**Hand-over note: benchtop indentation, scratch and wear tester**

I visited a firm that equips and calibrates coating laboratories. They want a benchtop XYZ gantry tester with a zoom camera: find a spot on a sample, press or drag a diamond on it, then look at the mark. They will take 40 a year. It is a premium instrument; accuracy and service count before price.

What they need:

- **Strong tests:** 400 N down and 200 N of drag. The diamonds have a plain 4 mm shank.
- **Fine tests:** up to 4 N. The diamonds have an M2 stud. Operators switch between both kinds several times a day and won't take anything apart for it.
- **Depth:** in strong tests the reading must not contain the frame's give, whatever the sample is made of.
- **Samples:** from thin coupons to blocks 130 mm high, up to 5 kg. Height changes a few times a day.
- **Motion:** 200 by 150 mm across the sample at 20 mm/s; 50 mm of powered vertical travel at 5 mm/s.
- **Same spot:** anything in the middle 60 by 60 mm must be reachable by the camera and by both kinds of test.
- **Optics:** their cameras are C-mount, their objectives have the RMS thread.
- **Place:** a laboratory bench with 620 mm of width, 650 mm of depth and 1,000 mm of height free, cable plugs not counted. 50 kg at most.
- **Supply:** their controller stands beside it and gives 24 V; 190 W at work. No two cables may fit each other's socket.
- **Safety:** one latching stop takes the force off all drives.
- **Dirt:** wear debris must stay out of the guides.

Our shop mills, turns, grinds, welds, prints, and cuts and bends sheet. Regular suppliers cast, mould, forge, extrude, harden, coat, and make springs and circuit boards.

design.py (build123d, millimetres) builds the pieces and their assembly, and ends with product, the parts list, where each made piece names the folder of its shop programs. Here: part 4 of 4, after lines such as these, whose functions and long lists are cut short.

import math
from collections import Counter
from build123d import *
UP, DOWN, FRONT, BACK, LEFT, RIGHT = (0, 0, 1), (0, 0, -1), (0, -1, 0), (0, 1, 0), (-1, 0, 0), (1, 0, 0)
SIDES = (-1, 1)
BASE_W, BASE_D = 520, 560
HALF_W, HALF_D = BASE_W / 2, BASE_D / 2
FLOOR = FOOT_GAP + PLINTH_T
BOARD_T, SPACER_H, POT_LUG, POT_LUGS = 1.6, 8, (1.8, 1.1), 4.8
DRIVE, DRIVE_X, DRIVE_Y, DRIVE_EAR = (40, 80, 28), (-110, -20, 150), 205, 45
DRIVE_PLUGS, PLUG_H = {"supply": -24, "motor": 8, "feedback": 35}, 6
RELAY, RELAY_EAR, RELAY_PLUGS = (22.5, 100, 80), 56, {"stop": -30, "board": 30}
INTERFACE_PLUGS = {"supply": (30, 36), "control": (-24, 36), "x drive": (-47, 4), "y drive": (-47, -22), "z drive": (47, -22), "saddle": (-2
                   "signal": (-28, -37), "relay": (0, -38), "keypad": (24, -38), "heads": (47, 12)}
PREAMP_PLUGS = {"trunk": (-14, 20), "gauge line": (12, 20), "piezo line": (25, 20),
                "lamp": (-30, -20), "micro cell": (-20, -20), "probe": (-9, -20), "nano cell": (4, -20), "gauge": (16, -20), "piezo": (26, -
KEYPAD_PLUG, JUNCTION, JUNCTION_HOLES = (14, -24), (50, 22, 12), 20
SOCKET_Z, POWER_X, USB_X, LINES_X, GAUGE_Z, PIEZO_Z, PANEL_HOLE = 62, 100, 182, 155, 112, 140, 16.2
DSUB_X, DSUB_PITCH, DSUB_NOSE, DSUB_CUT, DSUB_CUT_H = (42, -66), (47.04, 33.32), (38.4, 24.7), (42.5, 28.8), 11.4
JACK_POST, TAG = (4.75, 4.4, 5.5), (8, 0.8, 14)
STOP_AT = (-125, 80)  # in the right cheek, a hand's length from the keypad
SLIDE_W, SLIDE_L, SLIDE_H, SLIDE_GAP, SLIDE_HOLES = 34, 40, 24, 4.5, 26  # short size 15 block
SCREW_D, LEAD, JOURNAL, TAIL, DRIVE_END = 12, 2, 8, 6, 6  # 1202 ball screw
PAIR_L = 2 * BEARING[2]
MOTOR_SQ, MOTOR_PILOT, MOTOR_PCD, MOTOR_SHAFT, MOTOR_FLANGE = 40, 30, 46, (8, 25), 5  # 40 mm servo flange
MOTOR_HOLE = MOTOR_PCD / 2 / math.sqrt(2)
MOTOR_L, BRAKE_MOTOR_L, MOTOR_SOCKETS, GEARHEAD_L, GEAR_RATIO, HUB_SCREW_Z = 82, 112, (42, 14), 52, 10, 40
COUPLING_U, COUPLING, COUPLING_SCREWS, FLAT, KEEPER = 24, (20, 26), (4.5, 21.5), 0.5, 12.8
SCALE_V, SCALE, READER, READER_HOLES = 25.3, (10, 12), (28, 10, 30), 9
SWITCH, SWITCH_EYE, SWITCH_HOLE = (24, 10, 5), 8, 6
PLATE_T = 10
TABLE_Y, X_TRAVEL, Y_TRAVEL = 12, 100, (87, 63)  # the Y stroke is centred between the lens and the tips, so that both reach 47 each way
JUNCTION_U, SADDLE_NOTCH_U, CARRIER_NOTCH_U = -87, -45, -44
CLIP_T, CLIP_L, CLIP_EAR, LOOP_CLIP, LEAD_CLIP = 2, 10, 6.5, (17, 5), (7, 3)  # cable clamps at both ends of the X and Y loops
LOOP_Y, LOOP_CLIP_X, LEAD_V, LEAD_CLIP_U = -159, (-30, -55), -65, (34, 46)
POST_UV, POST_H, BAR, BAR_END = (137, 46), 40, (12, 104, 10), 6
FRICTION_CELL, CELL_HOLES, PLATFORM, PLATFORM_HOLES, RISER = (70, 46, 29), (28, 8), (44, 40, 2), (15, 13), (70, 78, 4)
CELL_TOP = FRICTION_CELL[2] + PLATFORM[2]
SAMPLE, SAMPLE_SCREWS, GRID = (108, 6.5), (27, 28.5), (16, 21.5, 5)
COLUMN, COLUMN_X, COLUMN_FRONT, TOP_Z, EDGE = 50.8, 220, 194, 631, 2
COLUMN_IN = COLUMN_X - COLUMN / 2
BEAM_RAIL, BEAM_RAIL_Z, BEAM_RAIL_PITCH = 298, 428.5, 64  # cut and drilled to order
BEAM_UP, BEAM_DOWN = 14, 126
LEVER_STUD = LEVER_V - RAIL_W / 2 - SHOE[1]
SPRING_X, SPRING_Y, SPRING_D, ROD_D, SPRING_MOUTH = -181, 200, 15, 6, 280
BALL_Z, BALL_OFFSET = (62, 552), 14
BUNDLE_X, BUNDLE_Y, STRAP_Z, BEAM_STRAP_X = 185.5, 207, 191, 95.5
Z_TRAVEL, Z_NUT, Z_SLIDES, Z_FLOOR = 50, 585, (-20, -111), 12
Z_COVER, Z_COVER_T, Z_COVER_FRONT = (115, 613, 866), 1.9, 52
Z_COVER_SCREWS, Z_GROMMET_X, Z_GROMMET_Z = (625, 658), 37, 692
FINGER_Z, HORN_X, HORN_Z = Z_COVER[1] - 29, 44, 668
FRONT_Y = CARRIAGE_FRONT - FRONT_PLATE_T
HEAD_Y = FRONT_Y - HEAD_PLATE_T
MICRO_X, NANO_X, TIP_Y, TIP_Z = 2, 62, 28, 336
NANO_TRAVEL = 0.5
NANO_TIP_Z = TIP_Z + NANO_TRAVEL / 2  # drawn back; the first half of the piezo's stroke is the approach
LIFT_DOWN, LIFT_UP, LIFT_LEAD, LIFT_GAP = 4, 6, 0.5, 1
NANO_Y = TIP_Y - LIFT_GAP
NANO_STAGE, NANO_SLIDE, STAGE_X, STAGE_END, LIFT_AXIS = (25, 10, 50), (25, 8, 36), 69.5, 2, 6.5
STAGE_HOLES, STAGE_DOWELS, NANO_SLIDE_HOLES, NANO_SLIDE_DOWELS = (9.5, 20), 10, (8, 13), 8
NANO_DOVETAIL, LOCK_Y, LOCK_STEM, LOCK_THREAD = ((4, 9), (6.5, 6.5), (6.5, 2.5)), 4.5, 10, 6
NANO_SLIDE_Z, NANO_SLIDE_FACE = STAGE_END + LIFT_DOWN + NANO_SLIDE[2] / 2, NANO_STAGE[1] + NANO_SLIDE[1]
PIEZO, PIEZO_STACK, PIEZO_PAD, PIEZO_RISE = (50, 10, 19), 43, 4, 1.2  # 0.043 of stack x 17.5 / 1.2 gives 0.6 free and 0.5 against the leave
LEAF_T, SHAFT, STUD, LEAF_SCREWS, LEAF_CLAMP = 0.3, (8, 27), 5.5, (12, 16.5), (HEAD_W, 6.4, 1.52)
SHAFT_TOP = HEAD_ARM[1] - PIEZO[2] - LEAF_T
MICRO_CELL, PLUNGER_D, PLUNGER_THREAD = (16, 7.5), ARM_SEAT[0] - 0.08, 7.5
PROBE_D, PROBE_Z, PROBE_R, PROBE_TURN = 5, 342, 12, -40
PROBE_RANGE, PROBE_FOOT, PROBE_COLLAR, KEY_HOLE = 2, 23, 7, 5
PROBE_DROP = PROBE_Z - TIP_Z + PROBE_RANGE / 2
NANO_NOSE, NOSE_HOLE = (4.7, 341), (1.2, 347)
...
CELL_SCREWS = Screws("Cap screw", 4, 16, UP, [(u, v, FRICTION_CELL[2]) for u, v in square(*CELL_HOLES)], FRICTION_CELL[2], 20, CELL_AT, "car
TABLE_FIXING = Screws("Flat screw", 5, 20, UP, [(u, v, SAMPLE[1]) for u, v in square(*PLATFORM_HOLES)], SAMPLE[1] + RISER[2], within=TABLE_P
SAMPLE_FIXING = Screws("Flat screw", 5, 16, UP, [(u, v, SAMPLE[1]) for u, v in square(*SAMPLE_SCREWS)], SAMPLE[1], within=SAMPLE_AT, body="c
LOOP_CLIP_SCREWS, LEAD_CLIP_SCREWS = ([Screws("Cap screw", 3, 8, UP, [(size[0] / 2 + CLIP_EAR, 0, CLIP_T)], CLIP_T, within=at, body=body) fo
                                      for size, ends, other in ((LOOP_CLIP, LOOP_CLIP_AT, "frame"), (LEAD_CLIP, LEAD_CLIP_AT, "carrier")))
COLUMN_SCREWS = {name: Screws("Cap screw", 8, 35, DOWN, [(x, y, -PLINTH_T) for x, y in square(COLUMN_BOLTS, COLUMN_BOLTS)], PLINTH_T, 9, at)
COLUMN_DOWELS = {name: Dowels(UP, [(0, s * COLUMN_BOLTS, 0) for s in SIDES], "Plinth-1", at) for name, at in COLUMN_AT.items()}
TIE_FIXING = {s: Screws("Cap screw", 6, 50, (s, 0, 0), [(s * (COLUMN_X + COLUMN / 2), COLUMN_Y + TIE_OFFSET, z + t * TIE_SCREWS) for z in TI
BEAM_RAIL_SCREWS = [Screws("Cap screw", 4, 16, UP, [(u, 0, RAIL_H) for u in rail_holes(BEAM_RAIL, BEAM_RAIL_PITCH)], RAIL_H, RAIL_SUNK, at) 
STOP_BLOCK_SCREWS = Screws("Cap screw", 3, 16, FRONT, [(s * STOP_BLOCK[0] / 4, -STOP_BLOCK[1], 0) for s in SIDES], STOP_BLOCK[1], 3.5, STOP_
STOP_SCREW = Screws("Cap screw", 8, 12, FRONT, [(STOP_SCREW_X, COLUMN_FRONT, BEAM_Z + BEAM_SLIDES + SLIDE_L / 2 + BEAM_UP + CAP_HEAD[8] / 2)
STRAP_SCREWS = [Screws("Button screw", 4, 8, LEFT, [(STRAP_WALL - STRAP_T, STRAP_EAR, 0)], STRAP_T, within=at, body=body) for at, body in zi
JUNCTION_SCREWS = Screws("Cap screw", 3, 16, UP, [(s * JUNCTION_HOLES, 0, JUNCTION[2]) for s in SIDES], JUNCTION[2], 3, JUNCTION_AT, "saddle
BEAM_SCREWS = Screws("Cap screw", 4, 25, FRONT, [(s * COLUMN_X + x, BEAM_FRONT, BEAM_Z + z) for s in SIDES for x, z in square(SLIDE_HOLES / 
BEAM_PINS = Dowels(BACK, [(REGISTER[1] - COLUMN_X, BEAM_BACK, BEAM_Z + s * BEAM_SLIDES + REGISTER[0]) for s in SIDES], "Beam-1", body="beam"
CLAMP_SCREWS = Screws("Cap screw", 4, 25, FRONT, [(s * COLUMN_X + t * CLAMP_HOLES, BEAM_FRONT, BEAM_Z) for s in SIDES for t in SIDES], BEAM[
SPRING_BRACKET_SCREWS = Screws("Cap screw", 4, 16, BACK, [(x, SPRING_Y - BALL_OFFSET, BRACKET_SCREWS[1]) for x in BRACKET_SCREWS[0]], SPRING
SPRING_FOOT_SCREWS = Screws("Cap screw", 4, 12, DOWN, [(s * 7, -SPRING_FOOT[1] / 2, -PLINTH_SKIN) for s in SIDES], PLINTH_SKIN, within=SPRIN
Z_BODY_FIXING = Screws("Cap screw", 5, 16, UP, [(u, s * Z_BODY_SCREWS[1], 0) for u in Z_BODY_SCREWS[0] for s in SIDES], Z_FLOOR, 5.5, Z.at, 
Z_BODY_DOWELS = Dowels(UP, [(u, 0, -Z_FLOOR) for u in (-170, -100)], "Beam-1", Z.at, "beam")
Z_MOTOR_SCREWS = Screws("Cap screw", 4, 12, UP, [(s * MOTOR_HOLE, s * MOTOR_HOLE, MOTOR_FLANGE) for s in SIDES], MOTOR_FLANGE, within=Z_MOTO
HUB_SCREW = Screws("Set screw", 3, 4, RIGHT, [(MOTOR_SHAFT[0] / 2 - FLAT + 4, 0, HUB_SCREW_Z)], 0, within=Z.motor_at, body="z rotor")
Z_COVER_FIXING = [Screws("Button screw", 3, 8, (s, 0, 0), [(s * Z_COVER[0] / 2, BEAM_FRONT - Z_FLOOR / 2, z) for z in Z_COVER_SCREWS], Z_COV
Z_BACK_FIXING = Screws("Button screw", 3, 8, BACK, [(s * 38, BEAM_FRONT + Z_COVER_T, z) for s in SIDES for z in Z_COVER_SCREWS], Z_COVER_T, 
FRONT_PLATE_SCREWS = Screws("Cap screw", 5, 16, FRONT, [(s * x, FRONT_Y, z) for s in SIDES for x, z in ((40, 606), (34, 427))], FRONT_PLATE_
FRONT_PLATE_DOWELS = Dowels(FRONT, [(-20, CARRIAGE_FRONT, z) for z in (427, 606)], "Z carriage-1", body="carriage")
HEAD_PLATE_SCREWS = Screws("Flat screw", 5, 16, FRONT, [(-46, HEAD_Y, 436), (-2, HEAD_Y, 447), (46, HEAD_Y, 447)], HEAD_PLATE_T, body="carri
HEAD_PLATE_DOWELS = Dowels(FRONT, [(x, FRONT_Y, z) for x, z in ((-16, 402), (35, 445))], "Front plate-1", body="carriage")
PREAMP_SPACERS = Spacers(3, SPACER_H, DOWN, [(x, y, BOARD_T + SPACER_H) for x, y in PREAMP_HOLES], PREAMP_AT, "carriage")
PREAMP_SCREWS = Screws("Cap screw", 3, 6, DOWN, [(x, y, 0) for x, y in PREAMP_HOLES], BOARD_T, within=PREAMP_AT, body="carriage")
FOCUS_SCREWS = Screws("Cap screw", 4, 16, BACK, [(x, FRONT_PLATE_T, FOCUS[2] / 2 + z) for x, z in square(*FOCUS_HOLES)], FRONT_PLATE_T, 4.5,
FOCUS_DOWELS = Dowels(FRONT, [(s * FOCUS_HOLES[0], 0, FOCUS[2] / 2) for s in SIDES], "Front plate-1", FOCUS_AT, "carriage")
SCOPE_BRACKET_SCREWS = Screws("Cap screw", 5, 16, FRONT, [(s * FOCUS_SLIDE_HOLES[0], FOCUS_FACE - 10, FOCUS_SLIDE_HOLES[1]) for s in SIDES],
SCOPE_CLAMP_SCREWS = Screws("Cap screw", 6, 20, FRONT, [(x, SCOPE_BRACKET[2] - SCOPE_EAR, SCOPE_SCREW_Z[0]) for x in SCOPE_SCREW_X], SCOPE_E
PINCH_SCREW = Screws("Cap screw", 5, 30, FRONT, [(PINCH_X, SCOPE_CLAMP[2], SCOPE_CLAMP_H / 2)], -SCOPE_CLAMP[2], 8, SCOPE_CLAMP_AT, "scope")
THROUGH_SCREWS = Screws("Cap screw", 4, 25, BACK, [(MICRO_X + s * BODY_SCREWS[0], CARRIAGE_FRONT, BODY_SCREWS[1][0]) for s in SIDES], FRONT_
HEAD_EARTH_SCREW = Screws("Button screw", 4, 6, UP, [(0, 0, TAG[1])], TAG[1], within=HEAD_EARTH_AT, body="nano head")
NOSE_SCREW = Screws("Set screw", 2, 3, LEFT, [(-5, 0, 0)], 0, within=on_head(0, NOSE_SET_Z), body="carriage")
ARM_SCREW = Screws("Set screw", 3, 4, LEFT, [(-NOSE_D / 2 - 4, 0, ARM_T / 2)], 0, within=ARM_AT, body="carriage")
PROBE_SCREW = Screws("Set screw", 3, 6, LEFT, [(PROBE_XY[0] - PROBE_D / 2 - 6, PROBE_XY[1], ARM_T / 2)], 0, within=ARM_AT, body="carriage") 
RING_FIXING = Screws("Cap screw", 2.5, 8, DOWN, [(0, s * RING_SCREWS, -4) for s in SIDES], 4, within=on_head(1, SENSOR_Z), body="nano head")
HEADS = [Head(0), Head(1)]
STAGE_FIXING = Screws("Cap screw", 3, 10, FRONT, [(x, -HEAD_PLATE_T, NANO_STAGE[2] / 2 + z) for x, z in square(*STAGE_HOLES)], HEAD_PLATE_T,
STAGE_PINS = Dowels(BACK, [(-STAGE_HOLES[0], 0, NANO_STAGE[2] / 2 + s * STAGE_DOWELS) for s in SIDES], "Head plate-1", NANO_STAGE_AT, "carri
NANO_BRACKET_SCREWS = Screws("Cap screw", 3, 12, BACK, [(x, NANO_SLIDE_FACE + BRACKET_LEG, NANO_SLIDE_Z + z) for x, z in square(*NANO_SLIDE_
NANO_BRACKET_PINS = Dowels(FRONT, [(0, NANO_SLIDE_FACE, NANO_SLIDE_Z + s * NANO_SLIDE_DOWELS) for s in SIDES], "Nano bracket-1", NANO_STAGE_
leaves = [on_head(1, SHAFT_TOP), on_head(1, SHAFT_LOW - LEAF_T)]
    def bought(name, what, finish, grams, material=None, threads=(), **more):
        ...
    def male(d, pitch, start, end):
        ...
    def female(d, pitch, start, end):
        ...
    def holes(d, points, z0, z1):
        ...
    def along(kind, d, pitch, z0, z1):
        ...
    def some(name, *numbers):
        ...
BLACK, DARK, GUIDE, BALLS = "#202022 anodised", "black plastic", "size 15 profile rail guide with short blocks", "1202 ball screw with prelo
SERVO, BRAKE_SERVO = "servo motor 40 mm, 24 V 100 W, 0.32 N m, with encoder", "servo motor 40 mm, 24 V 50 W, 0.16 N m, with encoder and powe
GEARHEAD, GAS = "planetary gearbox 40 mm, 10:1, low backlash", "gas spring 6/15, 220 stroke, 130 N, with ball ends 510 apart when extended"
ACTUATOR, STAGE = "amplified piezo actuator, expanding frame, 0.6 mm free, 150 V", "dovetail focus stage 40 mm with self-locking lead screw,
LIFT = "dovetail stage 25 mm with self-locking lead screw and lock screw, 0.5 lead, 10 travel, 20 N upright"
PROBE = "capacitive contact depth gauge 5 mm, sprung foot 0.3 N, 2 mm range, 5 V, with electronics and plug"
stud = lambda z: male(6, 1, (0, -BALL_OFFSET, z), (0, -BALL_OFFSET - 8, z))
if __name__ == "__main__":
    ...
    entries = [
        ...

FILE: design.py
        bought("Panel nut", "panel nut M16 x 1", "nickel", 3, threads=[along(female, 16, 1, 0, 3)]),
        *(bought(name, what, "nickel", grams, threads=holes(3, [(s * pitch / 2, 0) for s in SIDES], 0, -4.5))
          for (name, what, grams), pitch in zip((("D-sub socket", "D-sub socket, 44 pins, shell B", 14), ("Signal socket", "D-sub socket, 26 pins, shell A", 10)), DSUB_PITCH)),
        bought("Jack post", "D-sub jack post M3", "nickel", 0.7, threads=[along(male, 3, 0.5, 0, -JACK_POST[2])]),
        bought("Earth tag", "toothed ring terminal M4", "tin", 0.6),
        bought("Sensor junction", "passive sensor junction block, 5 ports and trunk", DARK, 20),
        bought("Grommet", "oval grommet 10 x 24", "black rubber", 2, "rubber"),
        bought("Cable bush", "slit oval cable bush 24 x 12", "black rubber", 1, "rubber"),
        bought("Optics bush", "slit oval cable bush 18 x 14", "black rubber", 0.3, "rubber"),
        bought("Loop clamp", "cable clamp with screw tab, 17 x 5", DARK, 1.5, "PA6"),
        bought("Lead clamp", "cable clamp with screw tab, 7 x 3", DARK, 0.8, "PA6"),
        bought("Cable strap", "cable strap with screw tab", DARK, 2, "PA6"),
        *(bought(name, GUIDE, "stainless steel", round(1.2 * length)) for name, length in (("X rail", X.rail[1]), ("Y rail", Y.rail[1]), ("Z rail", Z.rail[1]), ("Beam rail", BEAM_RAIL))),
        bought("Rail block", GUIDE, "steel", 90, threads=holes(4, [(0, s * SLIDE_HOLES / 2) for s in SIDES], SLIDE_H, SLIDE_H - 6)),
        *(bought(f"{name} ball screw", BALLS, "steel", round(0.85 * (s.block - s.end + 25)), threads=[along(male, 8, 1, PAIR_L, PAIR_L + 9)]) for name, s in zip("XYZ", STAGES)),
        bought("Ball nut", BALLS, "steel", 60),
        bought("Thrust bearing inner", "angular-contact ball bearing 708, 8 x 22 x 7", "steel", 4),
        bought("Thrust bearing outer", "angular-contact ball bearing 708, 8 x 22 x 7", "steel", 8),
        {name: {"bought": "BEARING 626"} for name in ("Tail bearing inner", "Tail bearing outer")},
        bought("Lock nut", "self-locking bearing nut M8 x 1", "blackened steel", 4, threads=[along(female, 8, 1, 0, 8.5)]),
        bought("Coupling", "bellows coupling 20 x 26, bores 6 and 8, 1.5 N m", "aluminium", 16, threads=[female(3, 0.5, (0, 10, z), (0, 3, z)) for z in COUPLING_SCREWS]),
        bought("Table motor", SERVO, DARK, 340), bought("Table motor rotor", SERVO, "steel", 90),
        bought("Z motor", BRAKE_SERVO, DARK, 480), bought("Z motor rotor", BRAKE_SERVO, "steel", 80),
        bought("Gearhead", GEARHEAD, "aluminium", 200, threads=holes(4, [(-s * MOTOR_HOLE, s * MOTOR_HOLE) for s in SIDES], GEARHEAD_L, GEARHEAD_L - 10)),
        bought("Gearhead output", GEARHEAD, "steel", 70), bought("Gearhead input", GEARHEAD, "steel", 30, threads=[female(3, 0.5, (8, 0, HUB_SCREW_Z), (4, 0, HUB_SCREW_Z))]),
        *(bought(f"{name} scale", "linear scale on a spar, 20 um pitch", "gold", round(0.33 * s.scale)) for name, s in zip("XY", STAGES)),
        bought("Read head", "optical read head, 0.1 um, 5 V, for a gap of 0.7 to 1.3", DARK, 20, threads=holes(3, [(s * READER_HOLES, 0) for s in SIDES], 0, -8)),
        bought("Limit switch", "flat inductive limit sensor, 3 mm on all metals, 24 V, NC", "orange plastic", 5),
        bought("Friction cell", "two-axis friction load cell in a fixed case, with amplifiers, 200 N sideways, 1 kN upright, overload stops for 2 kN", BLACK, 240,
               threads=holes(5, square(*PLATFORM_HOLES), CELL_TOP, CELL_TOP - 12)),
        bought("Side bellows", "pleated way cover, coated fabric, 336 wide", "black fabric", 60, "fabric"),
        bought("Bridge bellows", "pleated way cover, coated fabric, 55 wide", "black fabric", 10, "fabric"),
        bought("Clamp lever", "adjustable clamping lever 45, M6 stud", "#3a3a3c paint", 35, threads=[along(male, 6, 1, 0, -LEVER_STUD)]),
        bought("Gas spring cylinder", GAS, "black paint", 130, threads=[stud(BALL_Z[1] - SPRING_MOUTH)]),
        bought("Gas spring rod", GAS, "blackened steel", 70, threads=[stud(0)]),
        bought("Micro cell", "button load cell 400 N, 150 % safe overload, M4, with plug", "stainless steel", 10, threads=[along(female, 4, 0.7, 0, MICRO_CELL[1] - 2)]),
        bought("Disc springs", "six disc springs DIN 2093 A 12.5 in series, 6.0 free, 460 N at 5.1", "blackened steel", 3),
        bought("Lift spring", "wave spring washer 8.3 x 12, 2.4 free, 4 N at 1.5", "stainless steel", 0.1),  # keeps the cell's button on the plunger; it is tared
        bought("Washer", "shim washer 4.3 x 9, picked from 0.2 to 1.4 in steps of 0.02", "steel", 0.3),
        bought("Spring shim", "hardened shim washer 6.2 x 14, picked from 0.1 to 0.8 in steps of 0.02", "steel", 0.5),
        bought("Gap shim", "shim washer 3.2 x 8, picked from 0.1 to 0.7 in steps of 0.02", "steel", 0.1),
        bought("Guide bush", "stroke ball bush 8 x 15 x 24, matched to an 8 m5 shaft for 5 um of preload, 880 N static", "steel", 17),
        bought("Depth probe", PROBE, "stainless steel", 6), bought("Probe foot", PROBE, "stainless steel", 3),
        bought("Micro tip", "diamond indenter, hardened 4 mm shank", "stainless steel", 3),
        bought("Piezo", ACTUATOR, "stainless steel", 22, threads=[along(female, 5, 0.8, PIEZO[2], PIEZO[2] - 5)]),
        bought("Piezo output", ACTUATOR, "stainless steel", 6, threads=[along(female, 4, 0.7, 0, STUD + 0.5)]),
        bought("Nano cell", "two-axis load cell, 4.8 N upright and 1.8 N of friction along X, with overtravel stops and plug", "aluminium", 5,
               threads=[along(male, 3, 0.5, 0, -NANO_CELL_STUD), along(female, 4, 0.7, NANO_CELL_H, NANO_CELL_H - STUD - 1)]),
        bought("Ring gauge", "passive capacitive ring electrode with guard, for a gap of 0.2 to 0.8", "blackened steel", 25),  # its bridge amplifier is in the controller
        bought("Gauge plug", "right-angle coaxial plug MMCX", "gold", 1),
        bought("Nano tip", "Berkovich diamond indenter, M2", "stainless steel", 0.2, threads=[along(male, 2, 0.4, NANO_NOSE[1] - NANO_TIP_Z, NANO_NOSE[1] - NANO_TIP_Z + NANO_THREAD)]),
        bought("Nano stage", LIFT, BLACK, 24, threads=[*(female(3, 0.5, *((x, y, NANO_STAGE[2] / 2 + z) for y in (0, 7))) for x, z in square(*STAGE_HOLES)),
                                                       female(3, 0.5, *((NANO_STAGE[0] / 2 - x, LOCK_Y, NANO_STAGE[2] / 2) for x in (0, LOCK_THREAD)))]),
        bought("Nano slide", LIFT, BLACK, 25, threads=[female(3, 0.5, *((x, NANO_SLIDE_FACE - y, NANO_SLIDE_Z + z) for y in (0, 7))) for x, z in square(*NANO_SLIDE_HOLES)]),
        bought("Nano lift screw", LIFT, "blackened steel", 20),
        bought("Nano lock screw", LIFT, "blackened steel", 6, threads=[along(male, 3, 0.5, 0, -LOCK_STEM)]),
        bought("Focus stage", STAGE, BLACK, 65, threads=[female(4, 0.7, (x, 0, FOCUS[2] / 2 + z), (x, -9, FOCUS[2] / 2 + z)) for x, z in square(*FOCUS_HOLES)]),
        bought("Focus slide", STAGE, BLACK, 60, threads=[female(5, 0.8, *((s * FOCUS_SLIDE_HOLES[0], FOCUS_FACE + y, FOCUS_SLIDE_HOLES[1]) for y in (0, 8))) for s in SIDES]),
        bought("Focus screw", STAGE, "blackened steel", 25),
        bought("Objective", "microscope objective 50x, 0.38 working distance, RMS", "chrome", 100, threads=[along(male, 20.32, 0.706, COUPLER_Z - OBJECTIVE_Z, COUPLER_Z - OBJECTIVE_Z + 4.5)]),
        bought("Objective coupler", "RMS objective coupler", BLACK, 20, threads=[along(female, 20.32, 0.706, 0, 6), along(male, 26, 0.706, ZOOM_Z - COUPLER_Z, ZOOM_Z - COUPLER_Z + 4)]),
        bought("Zoom", "zoom lens 12:1 with detents and coaxial port", "#101011 plastic", 480, threads=[along(female, 26, 0.706, 0, 5), along(female, 30, 0.75, TUBE_Z - ZOOM_Z, TUBE_Z - ZOOM_Z - 6), female(12, 0.5, (33, 0, LAMP_Z - ZOOM_Z), (24, 0, LAMP_Z - ZOOM_Z))]),
        bought("Adapter tube", "adjustable adapter tube 1x", "#101011 plastic", 220, threads=[along(male, 30, 0.75, 0, -5), along(female, 25.4, 0.794, RING_Z - TUBE_Z, RING_Z - TUBE_Z - 6)]),
        bought("Camera ring", "C-mount coupler", "chrome", 15, threads=[along(male, 25.4, 0.794, 0, -4), along(male, 25.4, 0.794, CAMERA_Z - RING_Z, CAMERA_Z - RING_Z + 4)]),
        bought("Camera", "USB colour camera 1600 x 1200, C-mount, 5 V 1 W", DARK, 60, threads=[along(female, 25.4, 0.794, 0, 5)]),
        bought("Lamp", "coaxial LED illuminator 5 V 3 W with heat sink", BLACK, 130, threads=[along(male, 12, 0.5, 0, -8)]),

        *({p.piece: {"bought": p.bought, "finish": "blackened steel" if isinstance(p, Screws) else "steel"}} for p in Fasteners.patterns if not isinstance(p, Spacers)),
        *(bought(f"Spacer M{d}x{h}", f"hexagon spacer M{d} x {h}, male-female", "brass", round(h * d * d / 50, 1), threads=[along(male, d, PITCH[d], 0, 1 - 2 * d), along(female, d, PITCH[d], h, h - 2 * d)]) for d, h in ((3, SPACER_H), (4, POST_H))),
    ]

    # ------------------------------------------------------------ what moves as one
    def fixed_parts(k):
        return [*some("Bearing block", k), *some("Bearing cap", k), *some("End support", k), *some("Tail bearing outer", k), *some("XYZ"[k - 1] + " rail", 1, 2),
                *(name for kind in ("Bumper", "Thrust bearing outer", "Limit switch") for name in some(kind, 2 * k - 1, 2 * k))]

    def sliding_parts(k):
        return [*some("Rail block", *range(4 * k - 3, 4 * k + 1)), *some("Nut housing", k), *some("Ball nut", k)]

    def turning_parts(k):
        return ["XYZ"[k - 1] + " ball screw-1", *some("Thrust bearing inner", 2 * k - 1, 2 * k), *some("Tail bearing inner", k), *some("Lock nut", k), *some("Coupling", k)]

    def ones(*names):
        return [f"{name}-1" for name in names]

    OPTICS = ones("Adapter tube", "Zoom", "Objective coupler", "Objective", "Lamp", "Camera ring", "Camera")
    bodies = {
        "frame": [],
        "saddle": [*ones("Saddle", "Read head", "Y scale", "Bridge", "Sensor junction", "Loop clamp", "Lead clamp"), "Table motor-2", *some("Bridge bar", 1, 2),
                   *some("Side bellows", 1, 2), *some("Bridge bellows", 1, 2), *sliding_parts(1), *fixed_parts(2)],
        "carrier": [*ones("Carrier", "Friction cell", "Table plate", "Sample plate"), "Read head-2", "Lead clamp-2", *sliding_parts(2)],
        "beam": [*ones("Beam", "Z body", "Spring bracket", "Gas spring cylinder", "Gearhead", "Z motor", "Z cover", "Z back"), "Grommet-2", "Cable strap-2",
                 *some("Rail block", 13, 14, 15, 16), *some("Clamp body", 1, 2), *some("Clamp shoe", 1, 2), *fixed_parts(3)],
        "carriage": [*ones("Z carriage", "Front plate", "Preamp board", "Head plate", "Cable bush", "Optics bush", "Focus stage", "Overload plunger", "Disc springs", "Spring shim", "Micro cell", "Stop yoke", "Washer",
                           "Micro leaf", "Micro holder", "Probe arm", "Lift spring", "Bush housing", "Guide bush", "Micro tip", "Micro cover", "Head body", "Leaf clamp", "Nano stage"), "Washer-3", *sliding_parts(3)],
        "nano head": [*ones("Nano slide", "Nano bracket", "Piezo", "Sensor plate", "Ring gauge", "Gauge plug", "Nano cover"), "Head body-2", "Earth tag-2", *some("Nano leaf", 1, 2), *some("Leaf clamp", 2, 3)],
        "lift knob": ["Nano lift screw-1"], "lift lock": ["Nano lock screw-1"],
        "scope": [*ones("Focus slide", "Scope bracket", "Scope clamp"), *OPTICS], "focus knob": ["Focus screw-1"],
        "probe": ["Depth probe-1"], "probe foot": ["Probe foot-1"],
        "nano shaft": [*ones("Piezo output", "Tip shaft", "Nano cell", "Gap shim", "Nano holder", "Nano tip"), "Washer-2"],
        "x screw": [*turning_parts(1), "Table motor rotor-1"],
        "y screw": [*turning_parts(2), "Table motor rotor-2"],
        "z screw": [*turning_parts(3), "Gearhead output-1"],
        "z rotor": ones("Gearhead input", "Z motor rotor"),
        "left lever": ["Clamp lever-1"], "right lever": ["Clamp lever-2"],
        "knob": ones("Knob", "Speed pot shaft"),
    }
    for pattern in Fasteners.patterns:
        bodies[pattern.body] += pattern.names

    joins = [
        *([name, p.host, "press"] for p in Fasteners.patterns if isinstance(p, (Dowels, ClinchNuts)) for name in p.names),
        *([name, "Keypad board-1", "solder"] for name in (*some("Key", *range(1, 7)), "Speed pot-1")),
        *(join for k in (1, 2, 3) for join in (
            [f"Tail bearing inner-{k}", turning_parts(k)[0], "press"],
            [f"Bumper-{2 * k - 1}", f"End support-{k}", "glue"], [f"Bumper-{2 * k}", f"Bearing block-{k}", "glue"])),
        ["Scope clamp-1", "Adapter tube-1", "clamp"],
        ["Guide bush-1", "Bush housing-1", "glue"],  # retaining compound
        ["Gauge plug-1", "Ring gauge-1", "press"],  # it clicks into its socket
        ["Cable bush-1", "Head plate-1", "press"], ["Optics bush-1", "Front plate-1", "press"],
        # The bellows have no end frames: their end pleats are bonded on.
        *([f"Side bellows-{k}", end, "glue"] for k in (1, 2) for end in (f"Bellows strip-{k}", "Bridge-1")),
        *([f"Bridge bellows-{k}", end, "glue"] for k in (1, 2) for end in ("Bridge-1", "Friction cell-1")),
    ]

    # ------------------------------------------------------------ order of assembly
    def put(names, direction=None, travel=60):
        return {"put": [names] if isinstance(names, str) else list(names), **({"from": list(direction), "travel": travel} if direction else {})}

    def fit(*patterns):
        return [put(p.names, p.way, p.length + getattr(p, "sunk", 0) + 4) for p in patterns]

    def group(name, steps, direction, travel=60):
        return [{"group": name, "steps": steps}, put("@" + name, direction, travel)]

    def stage_steps(k):
        s, axis = STAGES[k - 1], "XYZ"[k - 1]
        up, fore, aft, length = way(s.at, UP), way(s.at, RIGHT), way(s.at, LEFT), s.block - s.end + 60
        rings = lambda kind, n: [f"{kind} bearing inner-{n}", f"{kind} bearing outer-{n}"]
        drive = ones("Gearhead", "Gearhead output", "Gearhead input") if s is Z else [f"Table motor-{k}", f"Table motor rotor-{k}"]
        screw = [
            put([f"{axis} ball screw-1", f"Ball nut-{k}"]), put(f"Nut housing-{k}", fore, length), *fit(s.nut_screws, s.housing_dowels),
            *group(f"{axis} bearings", [put(f"Bearing block-{k}"), put(rings("Thrust", 2 * k - 1), fore, 70), put(rings("Thrust", 2 * k), fore, 70),
                                        put(f"Bearing cap-{k}", up), *fit(s.cap_screws), put(f"Bumper-{2 * k}", aft, 10)], fore),
            put(f"Lock nut-{k}", fore),
            *group(f"{axis} support", [put(f"End support-{k}"), put(f"Bumper-{2 * k - 1}", fore, 10)], aft), put(rings("Tail", k), aft), *fit(s.keeper_screw), put(f"Coupling-{k}", fore)]
        return [
            put(some(f"{axis} rail", 1, 2), up), *fit(s.rail_screws),
            put(some("Rail block", 4 * k - 3, 4 * k - 1) if s is Z else some("Rail block", 4 * k - 2, 4 * k), aft, 260),
            put(some("Rail block", 4 * k - 2, 4 * k) if s is Z else some("Rail block", 4 * k - 3, 4 * k - 1), aft, 260),
            put(some("Limit switch", 2 * k - 1, 2 * k), up), *fit(s.switch_screws, s.block_dowels, s.support_dowels), *([put(f"{axis} scale-1", up), *fit(s.scale_screws)] if s.scale else []),
            *group(f"{axis} screw", screw, up), *fit(s.block_screws, s.support_screws), put(drive, fore), *fit(s.motor_screws, s.coupling_screws)]

    micro, nano = HEADS
    head_steps = [
        # The bush centres the micro shaft; the leaf is screwed down after it.
        [put("Head body-1"), *fit(micro.sensor_dowels), *group("overload", [put("Overload plunger-1"), put("Disc springs-1", UP, 14), put("Spring shim-1", UP, 14)], DOWN, 14), *fit(micro.top_screw),
         *group("micro shaft", [put("Micro holder-1"), put("Probe arm-1", DOWN, 45), *fit(ARM_SCREW), put(ones("Depth probe", "Probe foot"), UP), *fit(PROBE_SCREW),
                                *(put(name, UP, 12) for name in ones("Micro leaf", "Washer", "Stop yoke")), put("Washer-3", UP, 20), put("Micro cell-1", UP, 20)], FRONT), put("Lift spring-1", DOWN, 40),
         *group("micro guide", [put("Bush housing-1"), put("Guide bush-1", DOWN, 20)], DOWN, 45), *fit(micro.sensor_screws),
         put("Leaf clamp-1", UP, 1), *fit(micro.upper_screws), put("Micro tip-1", DOWN, 20), *fit(NOSE_SCREW)],
        [put("Head body-2"), *fit(nano.sensor_dowels), put("Earth tag-2", LEFT, 10), *fit(HEAD_EARTH_SCREW),
         *group("nano shaft", [put("Tip shaft-1"), put("Nano leaf-1", UP, 10), put(ones("Piezo", "Piezo output"), UP, 10), put("Nano leaf-2", DOWN, 10),
                               put("Washer-2", DOWN, 10), put("Nano cell-1", DOWN, 10), put("Gap shim-1", DOWN, 10), put("Nano holder-1", DOWN, 10)], FRONT),
         *fit(nano.top_screw), put("Leaf clamp-2", UP, 1), *fit(nano.upper_screws), put("Leaf clamp-3", DOWN, 1), *fit(nano.lower_screws),
         *group("nano gauge", [put("Sensor plate-1"), put("Ring gauge-1", DOWN, 10), *fit(RING_FIXING), put("Gauge plug-1", DOWN, 10)], DOWN, 40), *fit(nano.sensor_screws), put("Nano tip-1", DOWN, 20)]]

    def laid(name, steps, *path):
        """A part of the deck with what hangs on it: it slides in above its place and is set down."""
        return [{"group": name, "steps": steps}, {"put": ["@" + name], "path": [list(move) for move in path]}]

    def edging(name, plates, *path):
        return laid(name.lower(), [put(f"{name}-1"), put(some("Seam plate", *plates), DOWN, 10), *fit(SEAM_SCREWS[name])], *path)

    slope_out, slope_in = way(SLOPE_AT, UP), way(SLOPE_AT, DOWN)
    heads = [put("Head plate-1"), put("Cable bush-1", BACK, 15), *fit(micro.body_dowels, STAGE_PINS),
             put(ones("Nano stage", "Nano slide", "Nano lift screw", "Nano lock screw"), BACK), *fit(STAGE_FIXING),
             *group("nano bracket", [put("Nano bracket-1"), *fit(nano.body_dowels, NANO_BRACKET_PINS)], BACK), *fit(NANO_BRACKET_SCREWS),
             *(step for k in (0, 1) for step in (*group(f"head {k + 1}", head_steps[k], FRONT), *fit(HEADS[k].body_screws)))]
    keypad = [put("Keypad plate-1"), *fit(KEY_SPACERS),
              *group("keys", [put("Keypad board-1"), put(some("Key", *range(1, 7)), slope_out, 20), put(ones("Speed pot", "Speed pot shaft"), slope_out, 20)], slope_in, 40), *fit(KEY_BOARD_SCREWS)]
    clamps = [step for k, inward in ((1, RIGHT), (2, LEFT)) for step in group(f"clamp {k}", [put(f"Clamp body-{k}"), put(f"Clamp shoe-{k}", inward, 35)], FRONT)]
    order = [
        put("Plinth-1"), put(some("Foot", 1, 2, 3, 4), DOWN, 25), *fit(BASE_DOWELS, *COLUMN_DOWELS.values()),
        put(some("Servo drive", 1, 2, 3), UP), *fit(DRIVE_SCREWS, INTERFACE_SPACERS), put("Interface board-1", UP), *fit(INTERFACE_SCREWS),
        put(["Earth tag-1", "Loop clamp-2"], UP), *fit(EARTH_SCREW, LOOP_CLIP_SCREWS[1]),
        put("Table base-1", UP), *fit(BASE_SCREWS), *stage_steps(1), put("Safety relay-1", UP), *fit(RELAY_SCREWS),
        *group("saddle", [put("Saddle-1"), *fit(X.register_pins), put("Read head-1", DOWN), *fit(X.reader_screws),
                          put(ones("Sensor junction", "Loop clamp", "Lead clamp"), UP), *fit(JUNCTION_SCREWS, LOOP_CLIP_SCREWS[0], LEAD_CLIP_SCREWS[0])], UP),
        *fit(X.slide_screws, X.housing_screws), *stage_steps(2),
        *group("carrier", [put("Carrier-1"), *fit(Y.register_pins), put("Read head-2", DOWN), *fit(Y.reader_screws), put("Lead clamp-2", UP), *fit(LEAD_CLIP_SCREWS[1])], UP),
        *fit(Y.slide_screws, Y.housing_screws), put("Friction cell-1", UP), *fit(CELL_SCREWS, BRIDGE_POSTS), put(some("Bridge bar", 1, 2), UP), *fit(*BAR_SCREWS),
        put(ones(*COLUMN_AT), UP), *fit(*COLUMN_SCREWS.values()), put("Spring foot-1", UP), *fit(SPRING_FOOT_SCREWS), put(ones("Gas spring rod", "Gas spring cylinder"), BACK, 100),
        put("Left cheek-1", LEFT), *group("right cheek", [put("Right cheek-1"), put("Stop button-1", RIGHT), put("Panel nut-5", LEFT)], RIGHT), *fit(*CHEEK_SCREWS.values()),
        *group("front", [put("Front shell-1"), *fit(*SHELL_NUTS), *group("keypad", keypad, slope_in, 30), *fit(KEYPAD_FIXING), put("Knob-1", slope_out, 25), *fit(KNOB_SCREW)], FRONT, 120), *fit(SHELL_SCREWS),
        *group("rear", [put("Rear panel-1"), *fit(*REAR_NUTS), put(ones("Power socket", "Camera socket", "Gauge socket", "Piezo socket"), BACK), put(some("Panel nut", 1, 2, 3, 4), FRONT),
                        put(ones("D-sub socket", "Signal socket"), FRONT), put(some("Jack post", 1, 2, 3, 4), BACK, 10)], BACK), *fit(REAR_SCREWS),
        put("Cable strap-1", LEFT, 30), *fit(STRAP_SCREWS[0]), put(some("Tie", 1, 2), BACK), *fit(*TIE_FIXING.values()),
        put(some("Beam rail", 1, 2), FRONT, 30), *fit(*BEAM_RAIL_SCREWS), put("Stop block-1", FRONT, 30), *fit(STOP_BLOCK_SCREWS),
        put(some("Rail block", 13, 16), UP, 230), put(some("Rail block", 14, 15), UP, 130), *fit(STOP_SCREW), *clamps,
        *group("beam", [put("Beam-1"), *fit(Z_BODY_DOWELS, BEAM_PINS), put("Spring bracket-1", BACK), *fit(SPRING_BRACKET_SCREWS), put("Cable strap-2", BACK), *fit(STRAP_SCREWS[1])], FRONT, 60), *fit(BEAM_SCREWS, CLAMP_SCREWS),
        put("Clamp lever-1", LEFT, 30), put("Clamp lever-2", RIGHT, 30),
        *group("Z unit", [put("Z body-1"), *stage_steps(3), put(ones("Z motor", "Z motor rotor"), UP), *fit(Z_MOTOR_SCREWS, HUB_SCREW)], FRONT), *fit(Z_BODY_FIXING),
        *group("Z carriage", [put("Z carriage-1"), *fit(FRONT_PLATE_DOWELS, Z.register_pins)], FRONT), *fit(Z.slide_screws, Z.housing_screws),
        *group("front plate", [put("Front plate-1"), put("Optics bush-1", FRONT, 10), *fit(PREAMP_SPACERS, HEAD_PLATE_DOWELS, FOCUS_DOWELS),
                               put(ones("Focus stage", "Focus slide", "Focus screw"), FRONT), *fit(FOCUS_SCREWS)], FRONT), *fit(FRONT_PLATE_SCREWS),
        *group("heads", heads, FRONT), *fit(HEAD_PLATE_SCREWS), {"put": THROUGH_SCREWS.names, "path": [[0, 32, 0], [0, 0, -60]]},
        put(ones("Micro cover", "Nano cover"), FRONT, 70), *fit(micro.cover_screws, nano.cover_screws), put("Scope bracket-1", FRONT), *fit(SCOPE_BRACKET_SCREWS),
        *group("microscope", [put("Adapter tube-1"), put("Scope clamp-1", UP, 150), *fit(PINCH_SCREW), put("Zoom-1", DOWN, 15), put("Objective coupler-1", DOWN, 15), put("Objective-1", DOWN, 15),
                              put("Lamp-1", RIGHT, 15), put("Camera ring-1", UP, 15), put("Camera-1", UP, 15)], FRONT), *fit(SCOPE_CLAMP_SCREWS),
        # The preamplifier, the Z cover and the deck go on last, and so come off with the rest standing.
        put("Preamp board-1", UP, 80), *fit(PREAMP_SCREWS),
        *group("Z back", [put("Z back-1"), put("Grommet-2", BACK, 10)], BACK, 30), *fit(Z_BACK_FIXING), put("Z cover-1", UP, 260), *fit(*Z_COVER_FIXING),
        *edging("Deck strip", (1, 2), (0, 0, 6), (90, 0, 0)), *edging("Left corner", (3,), (0, 0, 6), (0, 90, 0)), *edging("Right corner", (4,), (0, 0, 6), (0, 90, 0)),
        *laid("deck", [put("Deck-1"), *fit(HATCH_NUTS), *group("rim", [put("Rim-1"), put("Bellows strip-1", RIGHT, 30), put("Bellows strip-2", LEFT, 30), *fit(*STRIP_FIXING)], UP), *fit(RIM_FIXING)],
              (0, 0, 24), (0, -BASE_D, 0)),
        *fit(DECK_FRONT_SCREWS, DECK_REAR_SCREWS, *DECK_SIDE_SCREWS.values(), SEAM_SCREWS["Deck"]), put("Grommet-1", UP, 10), put("Hatch plate-1", UP), *fit(HATCH_SCREWS),
        put(some("Side bellows", 1, 2), UP), put("Bridge-1", UP), put(BRIDGE_SCREWS.names, UP), put(some("Bridge bellows", 1, 2), UP),
        put("Table plate-1", UP), *fit(TABLE_FIXING), put("Sample plate-1", UP), *fit(SAMPLE_FIXING),
    ]

    def joint(name, kind, on, moves, place, axis, **more):
        return {"name": name, "type": kind, "on": on, "moves": moves, "at": point(place, 0, 0, 0), "axis": list(axis), **more}

    def thrust(torque):
        """Newtons at the nut for a torque on the screw, at 90 % efficiency."""
        return round(0.9 * 2 * math.pi * torque * 1000 / LEAD, -1)

    def run(body, d, corners):
        """Points along a way fixed to one body, with each corner bent to 3.5 diameters."""
        p = [Vector(*c) for c in corners]
        ways, spans = [(b - a).normalized() for a, b in zip(p, p[1:])], [(b - a).length for a, b in zip(p, p[1:])]
        marks = [(p[0], ways[0])]
        for k in range(1, len(ways)):
            room = min(spans[i] * (0.98 if i in (0, len(spans) - 1) else 0.49) for i in (k - 1, k))
            back = min(max(3.5 * d * math.tan(math.radians(ways[k - 1].get_angle(ways[k])) / 2), 1.6), room)
            marks += [(p[k] - ways[k - 1] * back, ways[k - 1]), (p[k] + ways[k] * back, ways[k])]
        marks.append((p[-1], ways[-1]))
        kept = [m for k, m in enumerate(marks) if k in (0, len(marks) - 1) or min((m[0] - marks[k - 1][0]).length, (m[0] - p[-1]).length) > 1.5]
        return [[body, [round(v, 2) for v in at], [round(v, 3) for v in heading]] for at, heading in kept]

    def cable(d, *parts, finish="black rubber"):
        """Each part is a body and its corners; between two parts the cable hangs in a free loop."""
        return {"d": d, "finish": finish, "through": [mark for body, *corners in parts for mark in run(body, d, corners)]}

    def drop(at, z):
        return [(at[0], at[1], z), tuple(at)]

    def rise(at, z):
        return drop(at, z)[::-1]

    def sockets(at, length):
        return dict(zip(("motor", "feedback"), (point(at, 0, MOTOR_SQ / 2 + 8, length - z) for z in MOTOR_SOCKETS)))

    plug = {name: point(INTERFACE_AT, *at, BOARD_T) for name, at in INTERFACE_PLUGS.items()}
    amp = {name: point(PREAMP_AT, *at, BOARD_T) for name, at in PREAMP_PLUGS.items()}
    x_drive, y_drive, z_drive = ({name: point(at, 0, y, DRIVE[2] + PLUG_H) for name, y in DRIVE_PLUGS.items()} for at in DRIVE_AT)
    x_motor, y_motor, z_motor = sockets(X.motor_at, MOTOR_L), sockets(Y.motor_at, MOTOR_L), sockets(Z_MOTOR_AT, BRAKE_MOTOR_L)
    x_limits, y_limits, z_limits = ([point(at, -SWITCH_HOLE, s * SWITCH[1] / 2, SWITCH[2] / 2) for at, s in zip(stage.switches_at, SIDES)] for stage in STAGES)
    ROUND_PINS, DSUB_PINS, ON_FLOOR, UNDER_MOTOR = HALF_D - 16, HALF_D - 13, FLOOR + 4, 83
    SADDLE_TOP, CARRIER_TOP, AISLE_X = Y.at.position.Z, CELL_AT.position.Z, COLUMN_IN - 4.1
    WAY_Y, PLUG_Y, GREY = FRONT_Y + 8.5, FRONT_Y - 7, "#77787a rubber"
    LANES = [(-1.6, 8.3), (2.3, 4.6), (-2.7, 1.5), (2.7, -1.5), (-2.7, -4.5), (1.5, -8.5)]  # places in the bundle
    RISERS = [(120, 730), (120, 730), (87, 785), (92, 790), (97, 795), (88, 760)]  # where each stands inside the Z cover, and how high
    relay = {name: point(RELAY_AT, 0, y, RELAY[2] + PLUG_H) for name, y in RELAY_PLUGS.items()}

    def port(x, end):
        """A port in the front (-1) or rear end of the junction."""
        return (x, *point(JUNCTION_AT, end * JUNCTION[0] / 2, 0, JUNCTION[2] / 2)[1:])

    def to_rear(d, x, y, name):
        return cable(d, ("frame", (x, y, SOCKET_Z), *drop(plug[name], SOCKET_Z)))

    def x_motor_lead(d, name, x, y):
        start, end = x_motor[name], x_drive[name]
        return cable(d, ("frame", *rise(start, 106), (start[0], 55, 106), (start[0], 55, ON_FLOOR), (start[0], y, ON_FLOOR), (x, y, ON_FLOOR),
                         (x, end[1], ON_FLOOR), (x, end[1], UNDER_MOTOR), *drop(end, UNDER_MOTOR)))

    def x_limit_lead(k):
        start, lane = x_limits[k], 3 * k
        corners = [(start[0], 48 - lane), (-176 - lane, 48 - lane), (-176 - lane, 146 + lane), (-81 - lane, 146 + lane), (-81 - lane, 238 + lane)]
        return cable(2, ("frame", start, *((*c, start[2]) for c in corners), (*corners[-1], 74), *drop((-100, 238 + lane, x_drive["feedback"][2]), 74)))

    def x_loop(k, d, start, x, end):
        """Forward along the saddle to its clamp, round a loop that rolls on the plinth, through the fixed clamp, and back past the table's right end."""
        y, aisle, back, lift = LOOP_Y + 6 - 6 * k, 173.5 + 5.5 * k, 111 + 5.5 * k, CLIP_T + LOOP_CLIP[1] / 2
        turn, high, low = LOOP_CLIP_X[1] - CLIP_L / 2 - X.range[1] / 2, SADDLE_TOP + lift, FLOOR + lift
        return cable(d, ("saddle", *start, (start[-1][0], y, high), (turn, y, high)), ("frame", (turn, y, low), (aisle, y, low), (aisle, back, low), (x, back, low), *end))

    def y_motor_lead(k, d, name):
        (_, y, top), end, trough = y_motor[name], y_drive[name], 31.7 + 5.1 * k
        start, x = [(8, y, top - 4), (trough, y, top - 4), (trough, y, SADDLE_TOP + 4.5)], end[0] - 7.2 * d
        return x_loop(k, d, start, x, [(x, end[1], ON_FLOOR), (x, end[1], UNDER_MOTOR), *drop(end, UNDER_MOTOR)])

    def y_loop(x, *start):
        """Through the clamp on the carrier, round a loop that rolls on the saddle's ledge, and through the fixed clamp to the junction."""
        turn, lift = TABLE_Y + LEAD_CLIP_U[1] + Y.range[1] / 2 + 6, CLIP_T + LEAD_CLIP[1] / 2
        return cable(3, ("carrier", *start, (x, start[-1][1], CARRIER_TOP + lift), (x, turn, CARRIER_TOP + lift)),
                     ("saddle", (x, turn, SADDLE_TOP + lift), (x, 0, SADDLE_TOP + lift), (x, -30, port(x, 1)[2]), port(x, 1)))

    def y_limit_lead(k):
        start, trough, front, end, z = y_limits[k], 34 + 3 * k, -149.5 + 2.5 * k, port(65 - 3 * k, -1), SADDLE_TOP + 1
        return cable(2, ("saddle", start, (trough, start[1], z), (trough, front, z), (end[0], front, z), (end[0], -120, end[2]), end))

    def z_limit_lead(k):
        start, x, y, socket = z_limits[k], 49 + 2.5 * k, 132.5 - 2.4 * k, z_motor["feedback"]
        over_rib, z = Z_NUT + 18.5, socket[2] - 4 + 8 * k
        return cable(1.8, ("beam", start, (18 - 6 * k, *start[1:]), (18 + 3 * k, y, over_rib), (x, y, over_rib), (x, y, 670), (x, 104, 685), (x, 107, z), (socket[0], 107, z)))

    def bundle(k, foot, *start):
        """Up the right column, in a loop to the strap behind the beam, and on to the grommet in the back of the Z cover."""
        (across, aside), (x, y, z) = LANES[k], point(STRAP_AT[1], LANES[k][0], -LANES[k][1], 0)
        column, low, entry = (BUNDLE_X + across, BUNDLE_Y + aside), z - 30 + 0.7 * aside, (Z_GROMMET_X + aside, Z_GROMMET_Z + across)
        inside = (entry[0], RISERS[k][0])
        return (("frame", *start, (*column, foot), (*column, 470)),
                ("beam", (x, y, z + 10), (x, y, low), (entry[0], y, low), (entry[0], y, entry[1]), (*inside, entry[1]), (*inside, RISERS[k][1])))

    def z_motor_lead(k, name):
        (column, beam), socket, x = bundle(k, 115, *rise(z_drive[name], 90)), z_motor[name], 52 - 5.5 * k
        return cable(5, column, (*beam, (x, socket[1], socket[2] - 38), (x, *socket[1:]), socket), finish=GREY)

    def preamp_line(k, d, name, foot, *start):
        """By the bundle, and in a loop over to the preamplifier's upper row of plugs."""
        x, _, z = amp[name]
        return cable(d, *bundle(k, foot, *start), ("carriage", (x, PLUG_Y, RISERS[k][1]), (x, PLUG_Y, z), amp[name]), finish=GREY)

    def socket_line(k, d, name, z):
        return preamp_line(k, d, name, z, (LINES_X, ROUND_PINS, z), (LINES_X, BUNDLE_Y + LANES[k][1], z))

    def to_preamp(name, lane, y=WAY_Y):
        """Up the way in the front plate, and through its fork into a plug."""
        x, _, z = end = amp[name]
        return [(lane, y, 620), (x * 0.9, y, 660), (x * 0.9, y, HORN_Z + 3), (x, PLUG_Y, z - 17), (x, PLUG_Y, z), end]

    def head_lead(k, name, *corners, before=()):
        """From its plug on the sensor, through the bush behind the heads, and up the way in two rows."""
        (x, _, z), y, low, high = corners[-1], WAY_Y - 1.5 + 3.5 * (k % 2), 13 + 3 * (k // 2), 2.6 + 2.4 * (k // 2)
        across = [(x, y, z), (low, y, z)] if x > CABLE_X else [(x, y, z)]
        return cable(1.8, *before, ("carriage", *corners, *across, (low, y, z + 30), (low, y, 470), (high, y, 505), *to_preamp(name, high, y)))

    # Rails. 24 V 15 A comes from the controller's supply through the power socket and the board's 15 A fuse, and feeds the three drives (2 A each at work,
    # 3.5 A at peak force) and the Z brake (0.3 A). A 1 A fuse feeds the safety relay, the Y limits, a 5 V 2 A converter for the lamp (0.6 A), keypad, read heads
    # and friction cell, and a 9 V 0.5 A converter for the preamplifier, whose own linear 5 V excites the cells and is sensed by the controller.
    # Stop. Both contacts of the button go to the safety relay, which watches its own contacts and stays off until it is reset from the controller. Two of them
    # feed each drive's safe torque off (20 mA), which also sets the Z brake; the third enables the piezo amplifier, and at 0 V the nano tip is drawn back.
    # The piezo's 150 V has a socket and a lead of its own, with an earth core to the nano head; the frame is earthed from the power socket. The camera is fed by USB.
    # X motor, encoder and limits: drive 1. Y motor and encoder: drive 2. Z motor, brake, encoder and limits (which join the encoder's plug): drive 3, by the bundle.
    # Y limits, both read heads and the friction cell: junction on the saddle, then one cable to the board. Cells, probe, lamp: preamplifier, then the trunk,
    # each signal with a return of its own. Ring gauge: one coaxial line, by the preamplifier's board, to its socket.
    cables = [
        # in the base: supply, earth, control, signals, stop button, safety relay, keypad and the three drives
        to_rear(5, POWER_X, ROUND_PINS, "supply"),
        cable(2.5, ("frame", (POWER_X - 5, ROUND_PINS, SOCKET_Z - 2), (POWER_X - 5, 250, SOCKET_Z - 2), point(EARTH_AT, 45, 0, 2), point(EARTH_AT, TAG[2], 0, 2)), finish="green plastic"),
        to_rear(5, DSUB_X[0], DSUB_PINS, "control"),
        cable(5, ("frame", (DSUB_X[1], DSUB_PINS, SOCKET_Z), (DSUB_X[1], 127, SOCKET_Z), (plug["signal"][0], 127, SOCKET_Z), *drop(plug["signal"], SOCKET_Z))),
        cable(3, ("frame", point(BUTTON_AT, 0, 0, -30), (AISLE_X, *STOP_AT), (AISLE_X, STOP_AT[0], 41), (AISLE_X, 22, 41), (COLUMN_X, 22, 41), (COLUMN_X, 22, 132), *drop(relay["stop"], 132))),
        cable(4, ("frame", *rise(relay["board"], 134), (AISLE_X, relay["board"][1], 134), (AISLE_X, relay["board"][1], 66), (plug["relay"][0], 132, 66), *drop(plug["relay"], 66))),
        cable(4, ("frame", *rise(plug["keypad"], 56), (plug["keypad"][0], 128, 56), (AISLE_X, 128, ON_FLOOR), (AISLE_X, -185, ON_FLOOR), (KEYPAD_PLUG[0], -185, ON_FLOOR),
                  point(KEY_BOARD_AT, *KEYPAD_PLUG, -45), point(KEY_BOARD_AT, *KEYPAD_PLUG, 0))),
        *(cable(4, ("frame", *rise(plug[name], z), *drop(drive["supply"], z))) for name, drive, z in (("x drive", x_drive, 88), ("y drive", y_drive, 79), ("z drive", z_drive, 79))),
        # X axis
        x_motor_lead(5, "motor", -146, 112), x_motor_lead(4, "feedback", -152, 120), x_limit_lead(0), x_limit_lead(1),
        # Y axis, and the junction on the saddle with its trunk, X read head, friction cell and Y read head
        y_motor_lead(0, 5, "motor"), y_motor_lead(1, 4, "feedback"), y_limit_lead(0), y_limit_lead(1),
        x_loop(2, 5, [port(76, -1)], plug["saddle"][0], [(plug["saddle"][0], 122, 76), *drop(plug["saddle"], 76)]),
        cable(3, ("saddle", point(X.reader_at, 0, READER[1] / 2, -18), point(X.reader_at, 0, 18, -18), (77, *point(X.reader_at, 0, 18, -18)[1:]),
                  (77, point(X.reader_at, 0, 18, 0)[1], port(77, 1)[2]), port(77, 1))),
        y_loop(-LEAD_V - 2, point(CELL_AT, 10, -FRICTION_CELL[1] / 2, 3.5)),
        y_loop(-LEAD_V + 2, *(point(Y.reader_at, *p) for p in ((-READER[0] / 2, 0, -9), (CARRIER_NOTCH_U, 0, -9), (CARRIER_NOTCH_U, 0, PLATE_T + 3.5)))),
        # Z axis, and the bundle's lines for piezo, ring gauge, heads and camera
        z_motor_lead(0, "feedback"), z_motor_lead(1, "motor"), z_limit_lead(0), z_limit_lead(1),
        socket_line(2, 3, "piezo line", PIEZO_Z), socket_line(3, 2, "gauge line", GAUGE_Z), preamp_line(4, 4.5, "trunk", 115, *rise(plug["heads"], 74)),
        cable(4, *bundle(5, 115, (USB_X, ROUND_PINS, SOCKET_Z), (USB_X, BUNDLE_Y + LANES[5][1], SOCKET_Z)),
              ("carriage", (-2, 87, 760), (-2, 87, 650), (-2, WAY_Y, 622), (-2, WAY_Y, OPTICS_CABLE[1] - 4), (-2, 48, OPTICS_CABLE[1] - 4)),
              ("scope", (-14, 22, 645), (-14, 20, CAMERA_Z + 20), (-14, SCOPE_Y + 26, CAMERA_Z + 20)), finish=GREY),
        # on the carriage: lamp, cells, gauges, piezo and the nano head's earth
        cable(2.5, ("carriage", *to_preamp("lamp", -7)[::-1], (-7, WAY_Y, OPTICS_CABLE[1]), (-7, 42, OPTICS_CABLE[1])),
              ("scope", (-8, 22, 575), (-8, 22, 540), (-8, -3.2, 460), (-8, -3.2, LAMP_Z + 6), (28, -3.2, LAMP_Z + 6), (43, -8.2, LAMP_Z + 6), (52, -8.2, LAMP_Z + 6))),
        head_lead(0, "micro cell", (MICRO_X, TIP_Y + MICRO_CELL[0] / 2, 411.5), (MICRO_X, 43.5, 411.5), (22.5, 43.5, 411.5)),
        head_lead(1, "probe", (22.5, 42, 414.5), before=[("probe", point(PROBE_AT, PROBE_COLLAR / 2, 0, 59), (22.5, *point(PROBE_AT, 0, 0, 59)[1:]), (22.5, TIP_Y, PROBE_Z + 59))]),
        # The nano head's four leads hang in bows inside its cover, with slack for the lift.
        head_lead(2, "nano cell", (39, HEAD_Y - 2, 410.5), before=[("nano head", (NANO_X - 7, NANO_Y, 372.5), (39, NANO_Y, 372.5), (39, NANO_Y, 384))]),
        head_lead(3, "gauge", (36.6, HEAD_Y - 2, 413.5), before=[("nano head", (NANO_X - 11.5, NANO_Y + 2, 345.5), (NANO_X - 11.5, 39, 345.5), (36.6, 39, 356), (36.6, 33, 388))]),
        head_lead(4, "piezo", (39, HEAD_Y - 1, 415.5), before=[("nano head", (39, NANO_Y + PIEZO[1] / 2, 415.5), (39, 37, 415.5), (39, 41, 422), (39, 45, 422))]),
        {**head_lead(5, "piezo", (40.4, HEAD_Y - 2, CABLE_Z), before=[("nano head", *(point(HEAD_EARTH_AT, *p, 2) for p in ((TAG[2], 0), (TAG[2] + 8, 0), (TAG[2] + 8, 13), (TAG[2], 13))))]),
         "finish": "green plastic"},
    ]

    SHOW_BEAM, SHOW_FOCUS, plate_z = -100, -17, point(SAMPLE_AT, 0, 0, SAMPLE[1])[2]
    viewing, touching = round(plate_z + WORKING_GAP - OBJECTIVE_Z - SHOW_BEAM - SHOW_FOCUS, 2), round(plate_z + 0.05 - TIP_Z - SHOW_BEAM, 2)

    product = {
        "name": "Benchtop indentation and scratch tester with zoom microscope",
        "yearly": 40,
        "pieces": {name: entry for group_of in entries for name, entry in group_of.items()},
        "bodies": bodies,
        "joins": joins,
        "joints": [
            # X, Y and Z work over 200, 150 and 50 mm; their ranges run on to the bumpers.
            joint("x", "slide", "frame", "saddle", X.housing_at, RIGHT, range=X.range),
            joint("y", "slide", "saddle", "carrier", Y.housing_at, BACK, range=Y.range),
            joint("beam", "slide", "frame", "beam", GUIDE_AT[0], UP, range=[-BEAM_DOWN, BEAM_UP], after={"left clamp": 120, "right clamp": 120}, holds_by=["Clamp shoe-1", "Beam rail-1"]),
            joint("z", "slide", "beam", "carriage", Z.housing_at, UP, range=Z.range),
            # Both cells are read at all times, and the controller halts X, Y and Z if the idle head's tip touches.
            joint("nano lift", "slide", "carriage", "nano head", NANO_STAGE_AT * Pos(0, LIFT_AXIS, NANO_SLIDE_Z), UP, range=[-LIFT_DOWN, LIFT_UP],
                  after={"lift lock": 90}, holds_by=["Nano lock screw-1", "Nano slide-1"]),
            joint("lift knob", "hinge", "carriage", "lift knob", LIFT_SCREW_AT, UP),
            joint("lift lock", "screw", "carriage", "lift lock", LOCK_AT, RIGHT, pitch=0.5, range=[0, 360 * LOCK_THREAD / 0.5], comes_out=True),
            joint("nano", "slide", "nano head", "nano shaft", on_head(1, SHAFT_TOP), UP, range=[-NANO_TRAVEL, 0]),
            joint("probe", "slide", "carriage", "probe", PROBE_AT, UP, range=[-PROBE_DROP, 0], holds_by=[PROBE_SCREW.names[0], "Depth probe-1"]),
            joint("probe foot", "slide", "probe", "probe foot", PROBE_AT, UP, range=[0, PROBE_RANGE], holds_by="load"),
            joint("focus", "slide", "carriage", "scope", FOCUS_AT * Pos(0, FOCUS_AXIS, FOCUS[2] / 2), UP, range=[-FOCUS_TRAVEL, 0], holds_by=["Focus stage-1", "Focus slide-1"]),
            joint("focus knob", "hinge", "carriage", "focus knob", FOCUS_AT * Pos(0, FOCUS_AXIS), UP),
            joint("x screw", "hinge", "frame", "x screw", X.on_screw(X.block), RIGHT),
            joint("y screw", "hinge", "saddle", "y screw", Y.on_screw(Y.block), BACK),
            joint("z screw", "hinge", "beam", "z screw", Z.on_screw(Z.block), UP),
            joint("z rotor", "hinge", "beam", "z rotor", Z_MOTOR_AT, UP),
            joint("left clamp", "screw", "beam", "left lever", LEVER_AT[0], LEFT, pitch=1, range=[0, 360 * LEVER_STUD], comes_out=True),
            joint("right clamp", "screw", "beam", "right lever", LEVER_AT[1], RIGHT, pitch=1, range=[0, 360 * LEVER_STUD], comes_out=True),
            joint("speed", "hinge", "frame", "knob", POT_AT, slope_out, range=[-35, 245], holds_by=["Speed pot-1", "Speed pot shaft-1"]),
        ],
        "stops": [
            *({"joint": name, "at": end, "between": pair} for name, k, ends in (("x", 1, X.range[::-1]), ("y", 2, Y.range), ("z", 3, Z.range))
              for end, pair in zip(ends, ([f"Ball nut-{k}", f"Bumper-{2 * k - 1}"], [f"Nut housing-{k}", f"Bumper-{2 * k}"]))),
            {"joint": "beam", "at": -BEAM_DOWN, "between": ["Rail block-16", "Stop block-1"]},
            {"joint": "beam", "at": BEAM_UP, "between": ["Rail block-15", STOP_SCREW.names[0]]},
            *({"joint": "nano lift", "at": end, "between": ["Nano slide-1", "Nano stage-1"]} for end in (-LIFT_DOWN, LIFT_UP)),
            {"joint": "probe", "at": -PROBE_DROP, "between": ["Depth probe-1", "Probe arm-1"]},
            {"joint": "probe", "at": 0, "between": ["Depth probe-1", "Stop yoke-1"]},
        ],
        "couples": [
            *({"follows": f"{a} screw", "drive": a, "ratio": -360 / LEAD, "between": [f"{a.upper()} ball screw-1", f"Ball nut-{k}"], "unit": True} for k, a in enumerate("xyz", 1)),
            {"follows": "z rotor", "drive": "z screw", "ratio": GEAR_RATIO, "between": ["Gearhead input-1", "Gearhead output-1"], "unit": True},
            {"follows": "focus knob", "drive": "focus", "ratio": -360 / FOCUS_LEAD, "between": ["Focus screw-1", "Focus slide-1"], "unit": True},
            {"follows": "lift knob", "drive": "nano lift", "ratio": -360 / LIFT_LEAD, "between": ["Nano lift screw-1", "Nano slide-1"], "unit": True},
        ],
        "drives": [
            *({"joint": a, "by": [f"Table motor-{k}", f"Table motor rotor-{k}"], "rated": thrust(0.32), "peak": thrust(0.64), "speed": 20, "brake": False} for k, a in enumerate("xy", 1)),
            {"joint": "z", "by": ["Z motor-1", "Z motor rotor-1"], "rated": 1000, "peak": 1500, "speed": 5, "brake": True},  # limited to what the screw bears; the micro head's stop spares its cell
            {"joint": "nano", "by": ["Piezo-1", "Piezo output-1"], "rated": 10, "peak": 20, "speed": 10, "brake": False},
        ],
        "tools": [{"on": "Sample plate-1", "at": point(SAMPLE_AT, 0, 0, SAMPLE[1]), "payload_kg": 5}, {"on": "Micro tip-1", "at": [MICRO_X, TIP_Y, TIP_Z], "payload_kg": 0}],
        "slings": [*([f"Side bellows-{k}", "frame", "saddle"] for k in (1, 2)), *([f"Bridge bellows-{k}", "saddle", "carrier"] for k in (1, 2))],
        # The nano leaves are guides: flat when drawn back, 2.7 N together at full stroke. Voltage pushes the shaft down, and the piezo's own frame draws it back.
        "springs": [{"copy": f"Nano leaf-{k}", "from": ["nano head", point(at, 0, LEAF_SCREWS[1], LEAF_T / 2)], "to": ["nano shaft", point(at, 0, 0, LEAF_T / 2)]} for k, at in enumerate(leaves, 1)],
        "cables": cables,
        "order": order,
        "carries": [{"on": ["Sample plate-1"], "newtons": 450}],
        "spec": {"size": [None, None, Z_COVER[2]], "grams": 50000, "volts": 24, "watts": 190,
                 "loads": [{"on": "Micro tip-1", "newtons": 400, "way": list(UP), "at": [MICRO_X, TIP_Y, TIP_Z]},
                           {"on": "Micro tip-1", "newtons": 200, "way": list(LEFT), "at": [MICRO_X, TIP_Y, TIP_Z]},
                           {"on": "Sample plate-1", "newtons": 200, "way": list(RIGHT), "at": point(SAMPLE_AT, 0, 0, SAMPLE[1])}]},
        "show": [
            {"move": {"left clamp": 120, "right clamp": 120, "lift lock": 90, "x": -80, "y": 50}, "seconds": 0.6},
            {"move": {"beam": SHOW_BEAM, "nano lift": LIFT_UP, "x": 60, "speed": 90}, "seconds": 0.9},
            {"move": {"left clamp": 0, "right clamp": 0, "lift lock": 0, "x": 0, "y": SCOPE_Y - TABLE_Y, "probe": -PROBE_DROP}, "seconds": 0.6},
            {"move": {"z": viewing, "focus": SHOW_FOCUS}, "seconds": 0.7},
            {"move": {"focus": 0, "x": -28, "y": TIP_Y - TABLE_Y + 8}, "seconds": 0.6},
            {"move": {"z": touching, "probe foot": PROBE_RANGE / 2}, "seconds": 0.3},
            {"move": {"x": 35}, "seconds": 0.8, "steady": True},
            {"move": {"z": touching + 2 * LIFT_DOWN, "probe foot": 0, "lift lock": 90}, "seconds": 0.3},
            {"move": {"nano lift": -LIFT_DOWN}, "seconds": 0.5},
            {"move": {"lift lock": 0}, "seconds": 0.2},
            {"move": {"z": round(touching + LIFT_DOWN + NANO_TRAVEL / 2, 2), "nano": -NANO_TRAVEL}, "seconds": 0.4},
            {"move": {"z": 0, "nano": 0, "y": -60}, "seconds": 0.7},
        ],
    }
